**Background**

Builders of hand-pushed yard carts need a swivel caster: a treaded wheel that trails under a mounting plate. A loaded cart weighs 600 kg. It has four casters, but on uneven ground three may carry it all. Carts cross concrete, gravel and drain gratings, and stand outdoors.

**Goals**

- Carry 200 kg per caster. Also withstand 30% of that load sideways at the floor, or half of it backwards at axle height when the wheel meets a kerb.
- Let one person keep a loaded cart rolling on level concrete with 200 N.
- Swivel freely all the way round, with at most 0.5 mm of vertical play.
- Let 15 mm stones carried on top of the tread pass under the swivel.
- Cross gratings with 30 mm slots without dropping in.
- Run 5,000 km over five years at walking pace, without regreasing.

**Constraints**

- Volume: 100,000 a year. Factory cost: EUR 7 at most.
- Height from floor to mounting face: 160 mm at most. Everything that turns stays within 90 mm of the swivel axis. Mass: 2.2 kg at most.
- The cart's flat pad is 120 x 110 mm. Its M10 bolts sit on 76.2 x 76.2, 85 x 72 or 92.1 x 66.7 mm centres, and one caster must fit all three. Nothing may stand above the mounting face.
- Use from -10 to 50 °C, in rain and grit, with string and strapping on the ground. No red rust after 96 hours of salt spray.
- A braked version will follow and should share the fork. Its catch needs an 8 x 18 mm opening on one side, above the axle.
- The maker presses, welds and moulds cart hardware. It handles strip up to 6 mm thick, holds pressed depths to ±0.3 mm and has no grinding capacity.

---

## What the yard does to the swivel

I add a tenth to the 200 kg and design for 220 kg, or 2,160 N. The side load is then 648 N and the kerb load 1,080 N.

The wheel must trail, so its load acts beside the swivel axis. With a 27 mm offset the moment is 2,160 × 0.027 = 58 N m. A kerb pushes 83.3 mm below the upper balls and adds 1,080 × 0.0833 = 90 N m. The swivel must therefore hold 148 N m.

## Wheel size, trail and height

| Choice | Option | Result |
|---|---|---|
| Wheel | 80 mm | Needs 0.55 of its load as push to climb a 5 mm sill |
| | **100 mm** | Needs 0.48 |
| | 125 mm | With the same 44 mm above the wheel, stands 169 mm high: over the limit |
| Trail | **27 mm** | Sweeps 77.6 mm; scrub turns the fork with 648 × 0.027 = 17.5 N m |
| | 40 mm | Sweeps 90.4 mm: over the limit |
| Fork | One leg | 2,160 × 33 mm on a 51 x 6 mm section gives 233 MPa before any side load; S235 yields at 235 |
| | **Two legs, 5 mm** | About 140 MPa with the side load |
| Swivel | Plain washers | Friction of 0.15 × 2,160 × 0.032 = 10.4 N m takes 59% of the turning moment |
| | **Balls** | Little friction |
| Wheel bearing | Plain bore on a 12 mm bolt | At friction 0.2 the cart needs 141 N for its axles alone |
| | **Ball bearings** | Leaves most of the 200 N for tyre and floor |

The stones set the height. At 144 mm, the lowest point of the swivel is 17.8 mm above the tyre. Taking 6 mm off would leave 11.8 mm, less than a 15 mm stone.

The wheel is 50 mm wide. Over a 30 mm slot it rests 15 mm each side of centre, where the tread is only 0.9 mm below its crown.

## Two rows of balls

The rated load acts 27 mm from the axis, inside the upper ball circle of 32 mm radius. At the kerb the moment equals a load 148,000 / 2,160 = 69 mm out, so the fork would tip off a single row. A second row underneath holds it on.

- **Upper row:** 24 balls of 8 mm at 32 mm radius.
- **Lower row:** 22 balls of 6.35 mm at 23.5 mm radius.

If each row shares load as a cosine over half its circle, the effective arms are 25.1 and 18.5 mm. The lower row then carries (148,300 − 2,160 × 25.1) / 43.6 = 2.2 kN. The worst upper ball carries π × 4,320 / 24 = 565 N vertically. Flexing pressings may raise that to about 1,000 N, an estimate still to be tested.

Bought thrust bearings would use up much of the EUR 7, so the balls run loose in pressed grooves. One fork base carries both tracks, the upper groove on top and the lower one underneath. The tracks must be case-hardened, because soft strip would dent under the balls; the model names only plain S235 so far. Groove radii are 0.2 mm larger than the balls'.

## Holding the play without grinding

Plate, base and retainer each vary by ±0.3 mm, up to ±0.9 mm together. Fixed parts cannot hold 0.5 mm of play. A shim pack of 0.1 to 1.9 mm therefore sits between the plate's boss and the retainer, chosen for each swivel to leave 0.15 to 0.25 mm. A 14 mm kingpin clamps plate, shim and retainer, so riveting never squeezes the balls.

The kingpin's head lies 4.5 mm below the mounting face. Four 11 mm kidney slots follow an arc through all three bolt patterns.

## The axle stack

Two sealed 6203 bearings carry the wheel. The side load adds 648 × 50 / 34 = 953 N to one bearing's 1,080 N, well within its static rating of about 4.75 kN.

Bushes, inner rings and spacer add up to 7 + 12 + 22 + 12 + 7 = 60 mm, the gap between the legs. The M12 bolt clamps them solid, while the 55 mm hub turns free. Covers in the hub run 0.5 mm from the bushes to keep string and grit out.

## A light core and a tyre that stays on

The core's volume is about 135 cm³: 0.12 kg in PP, or nearly 1 kg for the same shape in iron. Iron would take the caster to about 2.7 kg and need bored seats. PP meets the mass limit and takes its bearing seats from the mould.

From 20 to 50 °C, PP grows about 0.13 mm more than steel across a 40 mm seat. The seat is therefore 0.1 to 0.3 mm tight, tapering with its draft.

Polyurethane hardly bonds to PP, so the tyre flows under a T-shaped rim and through 18 holes in its stem. Two rows of 20 lugs are staggered by half a pitch, so one lug takes over about where the last leaves the floor.

## Pieces, materials and what the tools ask

| Piece | Material and process | Demand on the shape |
|---|---|---|
| Top plate, retainer | S235, pressed, case-hardened, zinc plated | Even thickness, gentle bends |
| Fork base | S235, pressed; tracks hardened after welding; plated | Both tracks formed without undercut |
| Legs | S235, blanked and formed, MIG-welded, plated | Holes where the leg is flat or nearly so |
| Kingpin | C10C, cold-headed, plated | Soft tail for riveting |
| Bushes, spacer | C10C, cold-formed, plated | Square ends, no undercut |
| Core | PP, injection-moulded | Walls near 3 to 4.5 mm, draft along the axle |
| Tyre | TPU, moulded over the core | Parted between the lug rows |
| Covers; swivel seal | PP; TPE; injection-moulded | Thin walls; a lip that strips from the mould |

Balls, bearings, shims, bolt and nylon-insert nut are bought.

## Building it upside down

1. Weld the legs to the base in a jig, harden the tracks and plate the fork.
2. Stand the kingpin on its head. Add plate, greased upper balls, seal, fork and greased lower balls.
3. Clamp the retainer on a 2 mm master ring, measure the fork's lift and choose the shims.
4. Fit shims and retainer, and spin the kingpin's tail over.
5. Mould the tyre on the core. Press in one bearing, insert the spacer, then add the second bearing, covers and bushes.
6. Set the wheel between the legs, push the bolt through and tighten the nut to 30 N m.

## Check against the brief

- **Load, side load and kerb:** to be tested. The legs reach about 140 of 235 MPa. The lower row bends the kingpin with 2.2 kN × 18.5 mm = 41 N m, about 165 MPa with its pull; its yield must be confirmed and the retainer's bending worked out. The swivel tracks and core need load tests.
- **Push of 200 N:** to be tested.
- **Full swivel:** met; there is no stop. The base's 43 mm radius clears M10 nuts, which reach in to 44.6 mm, or 43.6 mm if 17 mm across flats and pushed 0.5 mm inward.
- **Play:** met when new, at 0.15 to 0.25 of 0.5 mm; wear is to be measured. The price is gauging every swivel.
- **Stones:** met, at 17.8 mm, or about 17 mm with the thickest shim. Only 5 mm is free beside the tyre, so a stone can jam there. If gravel trials show it, the fork must be wider.
- **Gratings:** met. Across a slot the wheel dips 50 − √(50² − 15²) = 2.3 mm, at most 6.5 mm between lugs.
- **5,000 km without regreasing:** to be tested. The wheel bearings need 16 million turns; (9.5 / 1.08)³ gives about 680 million. The swivel is less certain: its tracks are unground, its lower row is open to dirt and it has no grease nipple. Should grit get in, that row needs its own seal.
- **Temperature:** to be tested, especially bearing grip at 50 °C and kerb impact at -10 °C. The moulded seats' taper and scatter are the main doubt: at 50 °C their 0.1 mm end goes loose, even before creep, so a tighter seat or a steel sleeve must be worked out. Sunlight calls for UV-stable PP and TPU, not yet chosen.
- **Salt spray:** to be tested with 8 µm of zinc; the shims are bare steel, enclosed behind the greased lower balls, and must be plated if they rust.
- **Height:** met, at 144 of 160 mm. It will not sit level beside a 138 mm caster.
- **Turning room:** met, at 77.6 of 90 mm.
- **Mass:** met by estimate, at 1.84 of 2.2 kg; to be weighed.
- **Mounting:** met. The plate is 114 x 102 mm on a 120 x 110 mm pad, and nothing stands above its face.
- **Braked version:** met for the opening; the near leg has the 8 x 18 mm window.
- **Strip thickness:** met; the thickest is 5.5 of 6 mm.
- **String:** to be tested. The covers run close, but the hub ends stand 2.5 mm from the legs, where string can wind; if it does, the legs need guards there.
- **Volume:** the pressed and moulded pieces suit 100,000 a year; the gauging station's pace is to be tested.
- **EUR 7:** not costed; quotes and cycle times must settle it before release. Pressed tracks, loose balls, a PP core and standard bearings serve it.

design.py (build123d, millimetres) builds the pieces and their assembly, and ends with product, the parts list, where each made piece names the folder of its shop programs. Its other words: bodies: what moves as one, the first standing still; joins: how the copies of a body hold; joints: a tree, each at 0 in the pose drawn; order: each copy with the way it comes from, and how far; show: about six seconds of the product at work; stands: false if it is held, hung or bolted down; mounted: what a wall, door or bench holds; set: formed after fitting; in_place: wound, tied or threaded where it sits; carries: the load of its use; yearly: how many are made in a year; spec: the ratings, loads, sizes and flows of such a product.

FILE: design.py
"""Swivel plate caster, 100 x 50 mm, with a tractor tread; rated 220 kg."""
from math import asin, atan2, cos, dist, radians, sin, tan

from build123d import *


HEIGHT, OFFSET = 144, 27  # floor to mounting face; axle behind the kingpin
PLATE_TURN, WHEEL_TURN = -5.5, 13
RATED_N = 2160

# Swivel. Heights count from the mounting face.
PLATE_L, PLATE_W, PLATE_T, CORNER, CORNER_R, RECESS = 114, 102, 5.5, 5, 6, 8
SLOT_W, DIE_ROLL = 11, 0.7  # slots for M10 or 3/8 inch bolts; the cut edges are rounded on top
BOLT_PATTERNS = [(76.2, 76.2), (85, 72), (92.1, 66.7)]  # 4 x 4.5 inch caster plate: 3 x 3 inch, metric, 3-5/8 x 2-5/8 inch
BASE_D, BASE_T, RIM_Z = 86, 5, -10.2
BASE_HOLE, BASE_FLANK = 38, 24  # the seal's foot nests in its shallow cone
RETAINER_D, RETAINER_T, LIP_Z = 56, 3, -21.6
UPPER_D, UPPER_N, UPPER_R, UPPER_Z = 8, 24, 32, -10.7  # the row that carries the load
LOWER_D, LOWER_N, LOWER_R, LOWER_Z = 6.35, 22, 23.5, -20  # the row that holds the fork on
TRACK_EASE, BALL_PLAY = 0.2, 0.02  # the tracks are a little flatter than their balls
END_PLAY = 0.1  # over the lower row; the shim sets it
# DIN 988 shim between plate and retainer, drawn at its mean. Each swivel is gauged before riveting and gets the pack,
# 0.1 to 1.9 in steps of 0.1, that takes up the +-0.9 of its three pressings and leaves 0.15 to 0.25 of play in all
SHIM_BORE, SHIM_D, SHIM_T = 15, 21, 1
SEAL_D = 85
SEAL_BORE, SEAL_Z, SEAL_LIP, SEAL_T = 78, -9.7, 3.2, 0.7
PIN_HEAD_D, PIN_HEAD_H, PIN_EDGE_R = 23, 3.5, 0.8
PIN_D, PIN_HOLE, PIN_NECK_R, PIN_POINT = 14, 14.2, 0.2, 1  # the shank swells tight in both holes as it is riveted
TAIL_D, TAIL_H, TAIL_R = 21, 4, 3
PIN_GRIP = PLATE_T + SHIM_T + RETAINER_T

UPPER_TRACK, LOWER_TRACK = UPPER_D / 2 + TRACK_EASE, LOWER_D / 2 + TRACK_EASE
TRACK_SHIFT = TRACK_EASE - BALL_PLAY
CROWN_Z = LOWER_Z + LOWER_D / 2 + END_PLAY + BASE_T
BOSS_Z = -RECESS - PLATE_T - SHIM_T  # the rivet clamps the retainer's boss and the shim to the plate, never the balls
# The top face of each pressing, from the axis outward: (r, z) of each bend's centre, and its radius: + hollow, - crowned.
PLATE_FORM = [(0, -RECESS, 0), (12.5, 2 - RECESS, 2), (22, -11, -7.5), (25, -2, 1.5),
              (UPPER_R, UPPER_Z - TRACK_SHIFT, -UPPER_TRACK - PLATE_T), (38, -1.4, 1.5), (44.5, -7, -7), (PLATE_L, 0, 0)]
BASE_FORM = [(0, CROWN_Z - 2.5, 0), (14, CROWN_Z - 0.5, 2), (LOWER_R, LOWER_Z + END_PLAY - TRACK_EASE, -LOWER_TRACK - BASE_T),
             (UPPER_R, UPPER_Z + TRACK_SHIFT, UPPER_TRACK), (BASE_D, RIM_Z + BASE_D / 2 * tan(radians(BASE_FLANK)), 0)]
RETAINER_FORM = [(0, BOSS_Z, 0), (TAIL_D / 2 + 0.5, BOSS_Z - 5, -5), (LOWER_R, LOWER_Z + TRACK_SHIFT, LOWER_TRACK),
                 (29, LIP_Z - 6, -6), (RETAINER_D, LIP_Z, 0)]

# Wheel
WHEEL_D, WHEEL_W = 100, 50
LUGS, LUG_H, LUG_DRAFT, LUG_BLEND, LUG_EDGE_R = 20, 4, 10, 4, 0.8
CREASE_R, CREASE_Y, CREASE_BLEND, LUG_END_R, LUG_END_Y = 49, 16, 3, 43.8, 22.5
# A lug in plan: distance from the middle of the tread, half width. It swells only as far as the mould strips
LUG_PLAN = [(0, 4.5), (10, 5), (CREASE_Y, 3.4), (WHEEL_W / 2, 3.4)]
SIDEWALL_R, FLOOR_FALL, FLOOR_BLEND, SHOULDER_BLEND = 42.5, 0.5, 20, 2.5
RIM_D, RIM_BORE, HUB_W, HUB_EDGE_R = 72, 63.5, 55, 0.8
HUB_D, RIB_T = 49, 4.5
RIBS, RIB_SUNK, RIB_TURN = 3, 2, 96
MARKS, MARK_D, MARK_R, MARK_DEEP, MARK_TURN = 4, 3, 22, 0.2, -3  # ejector marks
# The web is cored from each side in turn, which leaves it corrugated: floors over both bearings, joined by radial walls
WEB_W, CELLS, CELL_W, CELL_H, CELL_FLOOR, CELL_R = 32, 9, 8.4, 7, 3, 1
ROOT_R, DRAFT = 0.8, 0.75
KEY_R, KEY_T, KEY_W, KEY_STEM, KEY_HOLE_D = 39.5, 3, 30, 4, 2.5  # T-rim that locks the tyre
BEARING_BORE, BEARING_D, BEARING_W, RING_D, RING_GAP = 17, 40, 12, 24.4, 0.2  # sealed ball bearing 6203-2RS
HUB_BORE, HUB_LEAD, SEAT_DRAFT = 39.98, 0.3, 0.55  # at the mouth; with its draft the seat is 0.1 to 0.3 tight on the 6203
SEAT_Y, STOP_D, STOP_T = 11, 35, 3  # castellated shoulder that the outer rings are pressed against
GATE_T, GATE_HOLE = 3, 24  # the core is filled through this wall, which then holds the loose spacer in line
SPACER_D, SPACER_WALL = 22, 2  # between the inner rings
COLLAR_D, BUSH_D, BUSH_BORE, BUSH_L, BUSH_POINT = 22, 16.95, 12.2, 15, 0.6  # once plated, a slip fit in the 6203; its tip centres the spacer
COVER_D = 40.2
COVER_H, COVER_T, COVER_BORE, COVER_EDGE_R = HUB_W / 2 - SEAT_Y - BEARING_W, 1.5, 23, 0.5
BOLT_D, BOLT_L, PITCH, BOLT_POINT = 12, 85, 1.75, 0.6
BOLT_HEAD_H, THREAD_L = 7.5, 18  # the plain shank reaches into the near leg
FLATS, NUT_H, NUT_HEX_H, NUT_CROWN_R, NUT_MOUTH, INSERT_D, INSERT_H = 19, 12, 8.5, 1.5, 14.5, 16, 2.8

# Legs. Heights count from the axle, x from the kingpin.
AXLE_Z = WHEEL_D / 2
LEG_T, LEG_GAP, LEG_END_R = 5, 60, 18.5  # welded 0.5 wider apart; the nut draws them onto the bushes
AXLE_HOLE, COLLAR_H = 12.5, LEG_GAP / 2 - SEAT_Y - BEARING_W
LEG_TOP = HEIGHT - AXLE_Z + UPPER_Z - UPPER_D / 2 - BALL_PLAY - BASE_T  # right under the upper ball track
LEG_REAR, LEG_FRONT, REAR_KNEE, FRONT_KNEE, LEG_RAKE, KNEE_R, LEG_CORNER_R = -24.5, 26.5, 16, 6, 44, 25, 1
CRADLE = [(LEG_REAR, 0.9), (-18.5, 0), (21, 0), (LEG_FRONT, 0.6)]  # x, rise: the top edge bears on the base all along
CRADLE_R = 50
CURL_R, CURL_X, CURL_Z = 62, -3, 50  # the top curves to follow the base, and fades to flat at this height
WINDOW_W, WINDOW_H, WINDOW_X, WINDOW_Z, WINDOW_TILT, WINDOW_R = 8, 18, -24.5, 43.5, -9, 0.8
# The bead fills the groove that opens outward between leg and base, and swells at its rear end
WELD_W, WELD_H, WELD_DOWN, WELD_IN, CRATER_D = 8, 8.4, 4, 1, 10


def pressed_face(form, depth):
    """A line through the bends of a pressing, at this depth under its top face."""
    ends = []
    for a, b in zip(form, form[1:]):
        slope = atan2(b[1] - a[1], b[0] - a[0]) - asin((b[2] - a[2]) / dist(a[:2], b[:2]))
        ends += [(r + (radius + depth) * sin(slope), z - (radius + depth) * cos(slope)) for r, z, radius in (a, b)]
    with BuildLine(mode=Mode.PRIVATE) as face:
        Line(ends[:2])
        for k, (_, _, radius) in enumerate(form[1:-1], 1):
            RadiusArc(ends[2 * k - 1], ends[2 * k], -radius - depth)
            Line(ends[2 * k], ends[2 * k + 1])
    return face.wire(), ends[0], ends[-1]


def pressed_disc(form, thickness):
    """A round pressing before it is trimmed and pierced."""
    top, under = pressed_face(form, 0), pressed_face(form, thickness)
    with BuildPart() as disc:
        with BuildSketch(Plane.XZ):
            with BuildLine():
                add([top[0], under[0]])
                Line(top[1], under[1])
                Line(top[2], under[2])
            make_face()
        revolve(axis=Axis.Z)
    return disc.part


def plate_slots():
    """Four kidney slots, each through the bolt centres of all three patterns."""
    with BuildSketch() as slots:
        with BuildLine(mode=Mode.PRIVATE):
            path = ThreePointArc([(x / 2, y / 2) for x, y in BOLT_PATTERNS])
        SlotArc(path, SLOT_W)
        mirror(about=Plane.XZ)
        mirror(about=Plane.YZ)
    return slots.sketch


def make_top_plate():
    with BuildPart() as plate:
        add(pressed_disc(PLATE_FORM, PLATE_T))
        with BuildSketch() as outline:
            Rectangle(PLATE_L, PLATE_W)
            chamfer(outline.vertices(), CORNER)
            fillet(outline.vertices(), CORNER_R)
            add(plate_slots(), mode=Mode.SUBTRACT)
            Circle(PIN_HOLE / 2, mode=Mode.SUBTRACT)
        extrude(amount=HEIGHT, both=True, mode=Mode.INTERSECT)
        top = plate.faces().filter_by(Plane.XY).sort_by(Axis.Z)[-1]
        fillet([edge for wire in top.wires() if len(wire.edges()) > 1 for edge in wire.edges()], DIE_ROLL)
    return plate.part


def pressed_ring(form, thickness, outside, hole):
    with BuildPart() as ring:
        add(pressed_disc(form, thickness))
        Cylinder(outside / 2, HEIGHT, mode=Mode.INTERSECT)
        Cylinder(hole / 2, HEIGHT, mode=Mode.SUBTRACT)
    return ring.part


def make_fork_base():
    return pressed_ring(BASE_FORM, BASE_T, BASE_D, BASE_HOLE)


def make_retainer():
    return pressed_ring(RETAINER_FORM, RETAINER_T, RETAINER_D, PIN_HOLE)


def make_swivel_shim():
    return plain_ring(SHIM_D, SHIM_BORE, SHIM_T)


def make_swivel_seal():
    """Closes the load row: its foot nests in the base's cone and turns with it, its lip slides on the plate."""
    bore, rim, slant, tip = SEAL_BORE / 2, SEAL_D / 2, SEAL_T * cos(radians(45)), SEAL_Z + SEAL_LIP
    with BuildPart() as seal:
        with BuildSketch(Plane.XZ) as section:
            Polygon((bore, RIM_Z - BASE_T / 2), (rim, RIM_Z - BASE_T / 2), (rim, SEAL_Z), (bore + 2 * slant, SEAL_Z),
                    (rim, tip - slant), (rim - slant, tip), (bore, SEAL_Z), align=None)
            fillet(section.vertices().sort_by_distance((bore + 2 * slant, SEAL_Z, 0))[0], SEAL_T / 3)
        revolve(axis=Axis.Z)
        add(make_fork_base(), mode=Mode.SUBTRACT)
    return seal.part


def make_kingpin():
    with BuildPart() as pin:
        Cylinder(PIN_HEAD_D / 2, PIN_HEAD_H, align=(Align.CENTER, Align.CENTER, Align.MIN))
        fillet(pin.edges().filter_by(GeomType.CIRCLE).sort_by(Axis.Z)[-1], PIN_EDGE_R)
        Cylinder(PIN_D / 2, PIN_GRIP, align=(Align.CENTER, Align.CENTER, Align.MAX))
        fillet(pin.edges().filter_by(GeomType.CIRCLE).group_by(Axis.Z)[1].sort_by(SortBy.RADIUS)[0], PIN_NECK_R)
        with Locations((0, 0, -PIN_GRIP)):  # the tail, spun over the retainer
            Cylinder(TAIL_D / 2, TAIL_H, align=(Align.CENTER, Align.CENTER, Align.MAX))
        fillet(pin.edges().filter_by(GeomType.CIRCLE).sort_by(Axis.Z)[0], TAIL_R)
    return pin.part


def leg_outline():
    """A leg seen from the side, without its holes."""
    rake = radians(LEG_RAKE)
    toe = (LEG_END_R * sin(rake) - OFFSET, -LEG_END_R * cos(rake))
    heel = (-OFFSET - LEG_END_R, 0)
    with BuildSketch() as outline:
        with BuildLine():
            FilletPolyline(heel, (heel[0], REAR_KNEE), *[(x, LEG_TOP + rise) for x, rise in CRADLE],
                           (toe[0] + (FRONT_KNEE - toe[1]) / tan(rake), FRONT_KNEE), toe,
                           radius=[KNEE_R, LEG_CORNER_R, CRADLE_R, CRADLE_R, LEG_CORNER_R, KNEE_R])
            RadiusArc(toe, heel, LEG_END_R)
        make_face()
    return outline.sketch


def leg_window():
    """The window above the axle, in the near leg only."""
    with BuildSketch() as window:
        with Locations((WINDOW_X, WINDOW_Z)):
            RectangleRounded(WINDOW_W, WINDOW_H, WINDOW_R, rotation=WINDOW_TILT)
    return window.sketch


def leg_sheet(half=56, past=10):
    """The near leg's formed sheet before it is trimmed; z = 0 is its inner face."""
    top = LEG_TOP + past
    sag = half ** 2 / (2 * CURL_R)
    rows = [(CURL_Z + (top - CURL_Z) * k / 3, sag * share) for k, share in enumerate((0, 0, 1, 1))]
    with BuildPart() as sheet:
        curl = Face.make_bezier_surface([[(CURL_X + k * half, y, LEG_T + (-s if k else s)) for k in (-1, 0, 1)] for y, s in rows])
        thicken(curl, LEG_T, normal_override=(0, 0, -1))
        with Locations((CURL_X, CURL_Z)):
            Box(2 * half, CURL_Z + LEG_END_R + past, LEG_T, align=(Align.CENTER, Align.MAX, Align.MIN))
    return sheet.part


def plain_leg():
    with BuildPart() as leg:
        add(leg_sheet())
        with BuildSketch():
            add(leg_outline())
            with Locations((-OFFSET, 0)):
                Circle(AXLE_HOLE / 2, mode=Mode.SUBTRACT)
        extrude(amount=LEG_GAP, both=True, mode=Mode.INTERSECT)
    return leg.part


def make_near_leg():
    with BuildPart() as leg:
        add(plain_leg())
        extrude(leg_window(), amount=LEG_GAP, both=True, mode=Mode.SUBTRACT)
    return leg.part


def make_far_leg():
    return mirror(plain_leg(), about=Plane.XY)


def make_near_weld_bead():
    """The filler metal that the MIG torch lays between the leg's outside and the base, and round both ends."""
    toe = LEG_TOP - WELD_DOWN
    seam = [(x, LEG_T - WELD_IN - (x - CURL_X) ** 2 / (2 * CURL_R)) for x in (LEG_REAR + WELD_IN, CURL_X, LEG_FRONT)]
    with BuildPart() as bead:
        with BuildSketch(Plane.XZ.offset(-toe)):
            with BuildLine(mode=Mode.PRIVATE):
                path = ThreePointArc(seam)
            SlotArc(path, WELD_W)
        extrude(amount=-WELD_H)
        fillet(bead.faces().sort_by(Axis.Y)[0].edges(), WELD_W / 2 - 0.1)
        with Locations((seam[0][0] + WELD_IN, toe + CRATER_D / 2, seam[0][1] + WELD_IN)):
            Sphere(CRATER_D / 2)
        add(plain_leg(), mode=Mode.SUBTRACT)
        with Locations((0, HEIGHT - AXLE_Z, -LEG_GAP / 2)):
            add(make_fork_base(), rotation=(-90, 0, 0), mode=Mode.SUBTRACT)
    return bead.part


def make_far_weld_bead():
    return mirror(make_near_weld_bead(), about=Plane.XY)


def web_cell():
    """One of the pockets that core the web from the near side."""
    with BuildPart() as cell:
        with BuildSketch(Plane.XY.offset(WEB_W / 2 + ROOT_R)) as mouth:
            with Locations(((HUB_D + RIM_BORE) / 4, 0)):
                Trapezoid(CELL_W, CELL_H, 90 - 90 / CELLS, rotation=90)
            fillet(mouth.vertices(), CELL_R)
        extrude(amount=CELL_FLOOR - WEB_W - ROOT_R, taper=DRAFT)
        fillet(cell.faces().sort_by(Axis.Z)[0].edges(), ROOT_R)
    return cell.part


def plain_core():
    """Hub, solid web, rim, and the T-rim with the holes that the tyre flows through."""
    lean, web, stem, gate = tan(radians(DRAFT)), WEB_W / 2, KEY_STEM / 2, GATE_T / 2
    hub, rim, key, bore, mouth = HUB_W / 2, WHEEL_W / 2, KEY_W / 2, HUB_BORE / 2, HUB_W / 2 - 3 * HUB_LEAD
    with BuildPart() as core:
        with BuildSketch(Plane.XZ) as section:
            Polygon((GATE_HOLE / 2, 0), (KEY_R + KEY_T + key * lean, 0), (KEY_R + KEY_T, key), (KEY_R, key),
                    (KEY_R - key * lean, stem), (RIM_D / 2 + rim * lean, stem), (RIM_D / 2, rim), (RIM_BORE / 2, rim),
                    (RIM_BORE / 2 - (rim - web) * lean, web), (HUB_D / 2 + (hub - web) * lean, web), (HUB_D / 2, hub),
                    (bore + HUB_LEAD, hub), (bore, mouth), (bore - (mouth - gate) * tan(radians(SEAT_DRAFT)), gate),
                    (GATE_HOLE / 2, gate), align=None)
            for level in (web, stem):
                fillet(section.vertices().filter_by_position(Axis.Y, level - 0.1, level + 0.1), ROOT_R)
            fillet(section.vertices().group_by(Axis.Y)[-1].sort_by(Axis.X)[-1], HUB_EDGE_R)
            mirror(about=Plane.XZ)
        revolve(axis=Axis.Z)
        with PolarLocations((RIM_D / 2 + KEY_R) / 2, 2 * CELLS, RIB_TURN + 90 / CELLS):
            Cylinder(KEY_HOLE_D / 2, KEY_W, mode=Mode.SUBTRACT)
    return core.part


def make_wheel_core():
    cell, step = web_cell(), 180 / CELLS
    with BuildPart() as core:
        add(plain_core())
        with BuildSketch():
            with PolarLocations(HUB_BORE / 2, 2 * CELLS, RIB_TURN):
                Rectangle(HUB_BORE - STOP_D, STOP_T)
        extrude(amount=SEAT_Y, both=True, taper=DRAFT)
        for turn, way in ((RIB_TURN, 1), (RIB_TURN + 180 / RIBS, -1)):  # the far ribs stand between the near ones
            with PolarLocations(0, CELLS, turn + step):
                add(cell, rotation=(90 - 90 * way, 0, 0), mode=Mode.SUBTRACT)
            with BuildSketch(Plane.XY.offset(way * WEB_W / 2)):
                with PolarLocations((HUB_D + RIM_BORE) / 4, RIBS, turn):
                    Rectangle((RIM_BORE - HUB_D) / 2 + 2, RIB_T)
            extrude(amount=way * ((WHEEL_W - WEB_W) / 2 - RIB_SUNK), taper=DRAFT)
        with BuildSketch(Plane.XY.offset(HUB_W / 2)):
            with PolarLocations(MARK_R, MARKS, MARK_TURN):
                Circle(MARK_D / 2)
        extrude(amount=-MARK_DEEP, mode=Mode.SUBTRACT)
    return core.part


def tyre_outside():
    """The tyre as a full disc: carcass and two staggered rows of lugs."""
    tread, floor, side = WHEEL_D / 2, WHEEL_D / 2 - LUG_H, WHEEL_W / 2
    with BuildPart(mode=Mode.PRIVATE) as lug:
        with BuildSketch(Plane.YZ.offset(tread)) as plan:
            Polygon(*[(w, y) for y, w in LUG_PLAN], *[(-w, y) for y, w in reversed(LUG_PLAN)], align=None)
            fillet(plan.vertices().filter_by_position(Axis.Y, 1, CREASE_Y), LUG_BLEND)
        extrude(amount=SIDEWALL_R - tread - 2, taper=-LUG_DRAFT)
        with BuildSketch(Plane.XZ) as crest:
            with BuildLine():
                TangentArc((tread, 0), (CREASE_R, CREASE_Y), tangent=(0, 1))
                Polyline((CREASE_R, CREASE_Y), (LUG_END_R, LUG_END_Y), (0, LUG_END_Y), (0, 0), (tread, 0))
            make_face()
            fillet(crest.vertices().group_by(Axis.Y)[1], CREASE_BLEND)
        revolve(axis=Axis.Z, mode=Mode.INTERSECT)
        crown = [face for face in lug.faces() if face.normal_at().X > 0.5]
        fillet([edge for face in crown for edge in face.edges() if abs(edge.center().Y) > 1], LUG_EDGE_R)
    with BuildPart() as tyre:
        with BuildSketch(Plane.XZ):
            with BuildLine():
                Line((0, 0), (floor, 0))
                FilletPolyline((floor, 0), (floor - FLOOR_FALL, CREASE_Y), (SIDEWALL_R, side), (0, side),
                               radius=[FLOOR_BLEND, SHOULDER_BLEND])
                Line((0, side), (0, 0))
            make_face()
            mirror(about=Plane.XZ)
        revolve(axis=Axis.Z)
        near, far = lug.part, lug.part.transformed((180, 0, 0))
        add([row.transformed((0, 0, k * 180 / LUGS)) for k, row in enumerate([near, far] * LUGS)])
    return tyre.part


def make_tyre():
    with BuildPart() as tyre:
        add(tyre_outside())
        Cylinder((RIM_D + RIM_BORE) / 4, HUB_W, mode=Mode.SUBTRACT)
        add(plain_core(), mode=Mode.SUBTRACT)
    return tyre.part


def make_bearing_cover():
    """Thread guard: pressed into the hub down to the outer ring, it closes the bore and runs close round the bush."""
    bore, skirt, under, lean = COVER_BORE / 2, COVER_D / 2, COVER_H - COVER_T, 0.1
    with BuildPart() as cover:
        with BuildSketch(Plane.XZ) as section:
            Polygon((bore, under), (skirt - COVER_T - lean, under), (skirt - COVER_T, 0), (skirt - HUB_LEAD, 0),
                    (skirt, 3 * HUB_LEAD), (skirt, COVER_H), (bore, COVER_H), align=None)
            fillet([row.sort_by(Axis.X)[-1] for row in section.vertices().group_by(Axis.Y)[-2:]], COVER_EDGE_R)
        revolve(axis=Axis.Z)
    return cover.part


def make_axle_bush():
    """Top-hat bush: the nut clamps legs, collars, inner rings and spacer into one stack."""
    with BuildPart() as bush:
        Cylinder(BUSH_D / 2, BUSH_L, align=(Align.CENTER, Align.CENTER, Align.MAX))
        chamfer(bush.edges().filter_by(GeomType.CIRCLE).sort_by(Axis.Z)[0], BUSH_POINT)
        Cylinder(COLLAR_D / 2, COLLAR_H, align=(Align.CENTER, Align.CENTER, Align.MIN))
        Hole(BUSH_BORE / 2)
    return bush.part


def make_spacer():
    return plain_ring(SPACER_D, SPACER_D - 2 * SPACER_WALL, 2 * SEAT_Y)


def plain_ring(outside, bore, high):
    with BuildPart() as ring:
        with BuildSketch():
            Circle(outside / 2)
            Circle(bore / 2, mode=Mode.SUBTRACT)
        extrude(amount=high)
    return ring.part


def make_bearing_inner_ring():
    return plain_ring(RING_D, BEARING_BORE, BEARING_W)


def make_bearing_outer_ring():
    return plain_ring(BEARING_D, RING_D + 2 * RING_GAP, BEARING_W)


def make_ball(diameter):
    with BuildPart() as ball:
        Sphere(diameter / 2)
    return ball.part


def hexagon(flats, high):
    with BuildPart() as head:
        Cylinder(0.6 * flats, high, align=(Align.CENTER, Align.CENTER, Align.MIN))
        chamfer(head.edges().filter_by(GeomType.CIRCLE), 0.105 * flats)
        with BuildSketch():
            RegularPolygon(flats / 2, 6, major_radius=False, rotation=30)
        extrude(amount=high, mode=Mode.INTERSECT)
    return head.part

def make_axle_bolt():
    with BuildPart() as bolt:
        Cylinder(BOLT_D / 2, BOLT_L, align=(Align.CENTER, Align.CENTER, Align.MAX))
        chamfer(bolt.edges().filter_by(GeomType.CIRCLE).sort_by(Axis.Z)[0], BOLT_POINT)
        add(hexagon(FLATS, BOLT_HEAD_H))
    return bolt.part


def make_lock_nut():
    with BuildPart() as nut:
        Cylinder(FLATS / 2 - 0.2, NUT_H, align=(Align.CENTER, Align.CENTER, Align.MIN))
        fillet(nut.edges().filter_by(GeomType.CIRCLE).sort_by(Axis.Z)[-1], NUT_CROWN_R)
        add(hexagon(FLATS, NUT_HEX_H))
        with Locations((0, 0, NUT_H)):
            CounterBoreHole(BOLT_D / 2, NUT_MOUTH / 2, NUT_H - NUT_HEX_H)
        with Locations((0, 0, NUT_HEX_H)):
            add(make_nut_insert(), mode=Mode.SUBTRACT)
    return nut.part


def make_nut_insert():
    return plain_ring(INSERT_D, BOLT_D, INSERT_H)


if __name__ == "__main__":
    swivel = Location((0, 0, HEIGHT))
    fork = Location((0, 0, AXLE_Z), (90, 0, 0))
    axle = fork * Pos(-OFFSET, 0, 0)  # z points to the nut
    wheel = axle * Rot(0, 0, WHEEL_TURN)
    sides = [axle, axle * Rot(180, 0, 0)]
    outside = LEG_GAP / 2 + LEG_T
    upper, lower = make_ball(UPPER_D), make_ball(LOWER_D)
    inner, outer = make_bearing_inner_ring(), make_bearing_outer_ring()
    cover, bush = make_bearing_cover(), make_axle_bush()
    assembly = Compound(children=[
        swivel * Rot(0, 0, PLATE_TURN) * make_top_plate(),  # Top plate-1
        swivel * Pos(0, 0, -RECESS) * make_kingpin(),  # Kingpin-1
        swivel * Pos(0, 0, BOSS_Z) * make_swivel_shim(),  # Swivel shim-1
        swivel * make_retainer(),  # Retainer-1
        swivel * make_fork_base(),  # Fork base-1
        swivel * make_swivel_seal(),  # Swivel seal-1
        *[swivel * Pos(0, 0, UPPER_Z) * place * upper for place in PolarLocations(UPPER_R, UPPER_N)],  # Upper ball
        *[swivel * Pos(0, 0, LOWER_Z) * place * lower for place in PolarLocations(LOWER_R, LOWER_N)],  # Lower ball
        fork * Pos(0, 0, LEG_GAP / 2) * make_near_leg(),  # Near leg-1
        fork * Pos(0, 0, -LEG_GAP / 2) * make_far_leg(),  # Far leg-1
        fork * Pos(0, 0, LEG_GAP / 2) * make_near_weld_bead(),  # Near weld bead-1
        fork * Pos(0, 0, -LEG_GAP / 2) * make_far_weld_bead(),  # Far weld bead-1
        wheel * make_wheel_core(),  # Wheel core-1
        wheel * make_tyre(),  # Tyre-1
        *[side * Pos(0, 0, SEAT_Y) * inner for side in sides],  # Bearing inner ring
        *[side * Pos(0, 0, SEAT_Y) * outer for side in sides],  # Bearing outer ring
        *[side * Pos(0, 0, SEAT_Y + BEARING_W) * cover for side in sides],  # Bearing cover
        *[side * Pos(0, 0, SEAT_Y + BEARING_W) * bush for side in sides],  # Axle bush
        axle * Pos(0, 0, -SEAT_Y) * make_spacer(),  # Spacer-1
        sides[1] * Pos(0, 0, outside) * make_axle_bolt(),  # Axle bolt-1
        axle * Pos(0, 0, outside) * make_lock_nut(),  # Lock nut-1
        axle * Pos(0, 0, outside + NUT_HEX_H) * make_nut_insert(),  # Nut insert-1
    ])

UPPER_BALLS = [f"Upper ball-{k + 1}" for k in range(UPPER_N)]
LOWER_BALLS = [f"Lower ball-{k + 1}" for k in range(LOWER_N)]
# A bead is no part that is sold: only its wire is bought, and it is plated with the fork
FILLER = "MIG welding wire G3Si1, 1.2 mm, as laid"
NUT = "nylon-insert lock nut DIN 985 M12"
product = {
    "name": "Swivel plate caster 100 x 50",
    "yearly": 100000,
    "pieces": {
        "Top plate": {"folder": "top_plate", "material": "mild steel S235", "finish": "zinc steel"},
        "Kingpin": {"folder": "kingpin", "material": "cold-heading steel C10C", "finish": "zinc steel", "set": True},
        "Retainer": {"folder": "retainer", "material": "mild steel S235", "finish": "zinc steel"},
        "Fork base": {"folder": "fork_base", "material": "mild steel S235", "finish": "zinc steel"},
        "Near leg": {"folder": "near_leg", "material": "mild steel S235", "finish": "zinc steel"},
        "Far leg": {"folder": "far_leg", "material": "mild steel S235", "finish": "zinc steel"},
        "Wheel core": {"folder": "wheel_core", "material": "PP", "finish": "#3f574f plastic"},
        "Tyre": {"folder": "tyre", "material": "TPU", "finish": "#2e3033 plastic"},
        "Bearing cover": {"folder": "bearing_cover", "material": "PP", "finish": "black plastic"},
        "Swivel seal": {"folder": "swivel_seal", "material": "TPE", "finish": "black plastic"},
        "Axle bush": {"folder": "axle_bush", "material": "cold-heading steel C10C", "finish": "zinc steel"},
        "Spacer": {"folder": "spacer", "material": "cold-heading steel C10C", "finish": "zinc steel"},
        "Near weld bead": {"bought": FILLER, "material": "mild steel S235", "finish": "zinc steel"},
        "Far weld bead": {"bought": FILLER, "material": "mild steel S235", "finish": "zinc steel"},
        "Swivel shim": {"bought": f"shim ring {SHIM_BORE} x {SHIM_D} x {SHIM_T}, steel, DIN 988",
                        "material": "steel strip, cold rolled", "finish": "steel"},
        "Upper ball": {"bought": f"BALL {UPPER_D}"},
        "Lower ball": {"bought": f"BALL {LOWER_D}"},
        "Bearing inner ring": {"bought": "BEARING 6203-2RS"},
        "Bearing outer ring": {"bought": "BEARING 6203-2RS"},
        "Axle bolt": {"bought": f"caster axle bolt M{BOLT_D} x {BOLT_L}, hexagon head, plain shank, {THREAD_L} of thread, class 8.8",
                      "material": "bolt steel 23MnB4", "finish": "zinc steel",
                      "threads": [{"male": True, "d": BOLT_D, "pitch": PITCH, "from": [0, 0, THREAD_L - BOLT_L], "to": [0, 0, -BOLT_L]}]},
        "Lock nut": {"bought": NUT, "material": "cold-heading steel C10C", "finish": "zinc steel",
                     "threads": [{"male": False, "d": BOLT_D, "pitch": PITCH, "from": [0, 0, 0], "to": [0, 0, NUT_HEX_H]}]},
        "Nut insert": {"bought": NUT, "material": "PA6", "finish": "#2a5d8f plastic"},
    },
    "bodies": {
        "plate": ["Top plate-1", "Kingpin-1", "Swivel shim-1", "Retainer-1",
                  *UPPER_BALLS, *LOWER_BALLS],  # the balls roll round at half the fork's speed
        "fork": ["Fork base-1", "Near leg-1", "Far leg-1", "Near weld bead-1", "Far weld bead-1", "Swivel seal-1",
                 "Axle bush-1", "Axle bush-2", "Bearing inner ring-1", "Bearing inner ring-2", "Spacer-1",
                 "Axle bolt-1", "Lock nut-1", "Nut insert-1"],
        "wheel": ["Wheel core-1", "Tyre-1", "Bearing outer ring-1", "Bearing outer ring-2", "Bearing cover-1", "Bearing cover-2"],
    },
    "joins": [
        ["Kingpin-1", "Retainer-1", "stake"],
        *[[f"{side} leg-1", "Fork base-1", "weld"] for side in ("Near", "Far")],  # MIG, in a jig, along the outside
        *[[f"{side} weld bead-1", to, "weld"] for side in ("Near", "Far") for to in (f"{side} leg-1", "Fork base-1")],
        ["Tyre-1", "Wheel core-1", "overmould"],
        *[[f"Bearing {piece}-{k}", "Wheel core-1", "press"] for piece in ("outer ring", "cover") for k in (1, 2)],
    ],
    "joints": [
        {"name": "swivel", "type": "hinge", "on": "plate", "moves": "fork", "at": [0, 0, HEIGHT + UPPER_Z], "axis": [0, 0, 1]},
        {"name": "wheel", "type": "hinge", "on": "fork", "moves": "wheel", "at": [-OFFSET, 0, AXLE_Z], "axis": [0, 1, 0]},
    ],
    "order": [
        {"group": "fork", "steps": [
            {"put": ["Fork base-1"]},
            {"put": ["Near leg-1", "Far leg-1"], "from": [0, 0, -1], "travel": 20},
            {"put": ["Near weld bead-1"], "in_place": "poured"},  # laid by the MIG torch
            {"put": ["Far weld bead-1"], "in_place": "poured"}]},  # laid by the MIG torch
        {"group": "wheel", "steps": [
            {"put": ["Wheel core-1"]},
            {"put": ["Tyre-1"], "in_place": "poured"},  # injection-moulded round the core
            {"put": ["Bearing outer ring-1", "Bearing inner ring-1"], "from": [0, -1, 0], "travel": 25},
            {"put": ["Spacer-1"], "from": [0, 1, 0], "travel": 45},
            {"put": ["Bearing outer ring-2", "Bearing inner ring-2"], "from": [0, 1, 0], "travel": 25},
            {"put": ["Bearing cover-1", "Axle bush-1"], "from": [0, -1, 0], "travel": 25},
            {"put": ["Bearing cover-2", "Axle bush-2"], "from": [0, 1, 0], "travel": 25}]},
        {"put": ["Kingpin-1"]},  # stands on its head: the swivel is stacked over it upside down, both rows packed with grease for life
        {"put": ["Top plate-1"], "from": [0, 0, -1], "travel": 30},
        {"put": [*UPPER_BALLS, "Swivel seal-1"], "from": [0, 0, -1], "travel": 30},
        {"put": ["@fork"], "from": [0, 0, -1], "travel": 30},
        {"put": LOWER_BALLS, "from": [0, 0, -1], "travel": 110},
        # The retainer is first clamped on a 2 mm master ring, and the fork's lift is read where it is least: that picks the shim
        {"put": ["Swivel shim-1"], "from": [0, 0, -1], "travel": 110},
        {"put": ["Retainer-1"], "from": [0, 0, -1], "travel": 110},  # then the tail is spun over it
        {"put": ["@wheel"], "from": [0, 0, -1], "travel": 80},
        {"put": ["Axle bolt-1"], "from": [0, 1, 0], "travel": 95},
        {"put": ["Lock nut-1", "Nut insert-1"], "from": [0, -1, 0], "travel": 20},  # screwed on and tightened to 30 N m
    ],
    "show": [
        {"move": {"wheel": 360}, "seconds": 2},
        {"move": {"swivel": 180, "wheel": 540}, "seconds": 2},
        {"move": {"swivel": 360, "wheel": 900}, "seconds": 2},
    ],
    "carries": [{"on": ["Tyre-1"], "newtons": RATED_N, "way": [0, 0, 1]}],  # the floor's push under the rated load
    "stands": False,
    "mounted": ["Top plate-1"],
    "spec": {
        "size": [None, None, HEIGHT],
        "loads": [{"on": "Tyre-1", "newtons": RATED_N, "way": [0, 0, 1], "at": [-OFFSET, 0, 0]},
                  {"on": "Tyre-1", "newtons": 0.3 * RATED_N, "way": [0, 1, 0], "at": [-OFFSET, 0, 0]},  # scrub, until the fork swings round
                  {"on": "Tyre-1", "newtons": RATED_N / 2, "way": [-1, 0, 0], "at": [WHEEL_D / 2 - OFFSET, 0, AXLE_Z]}],  # run into a kerb
    },
}
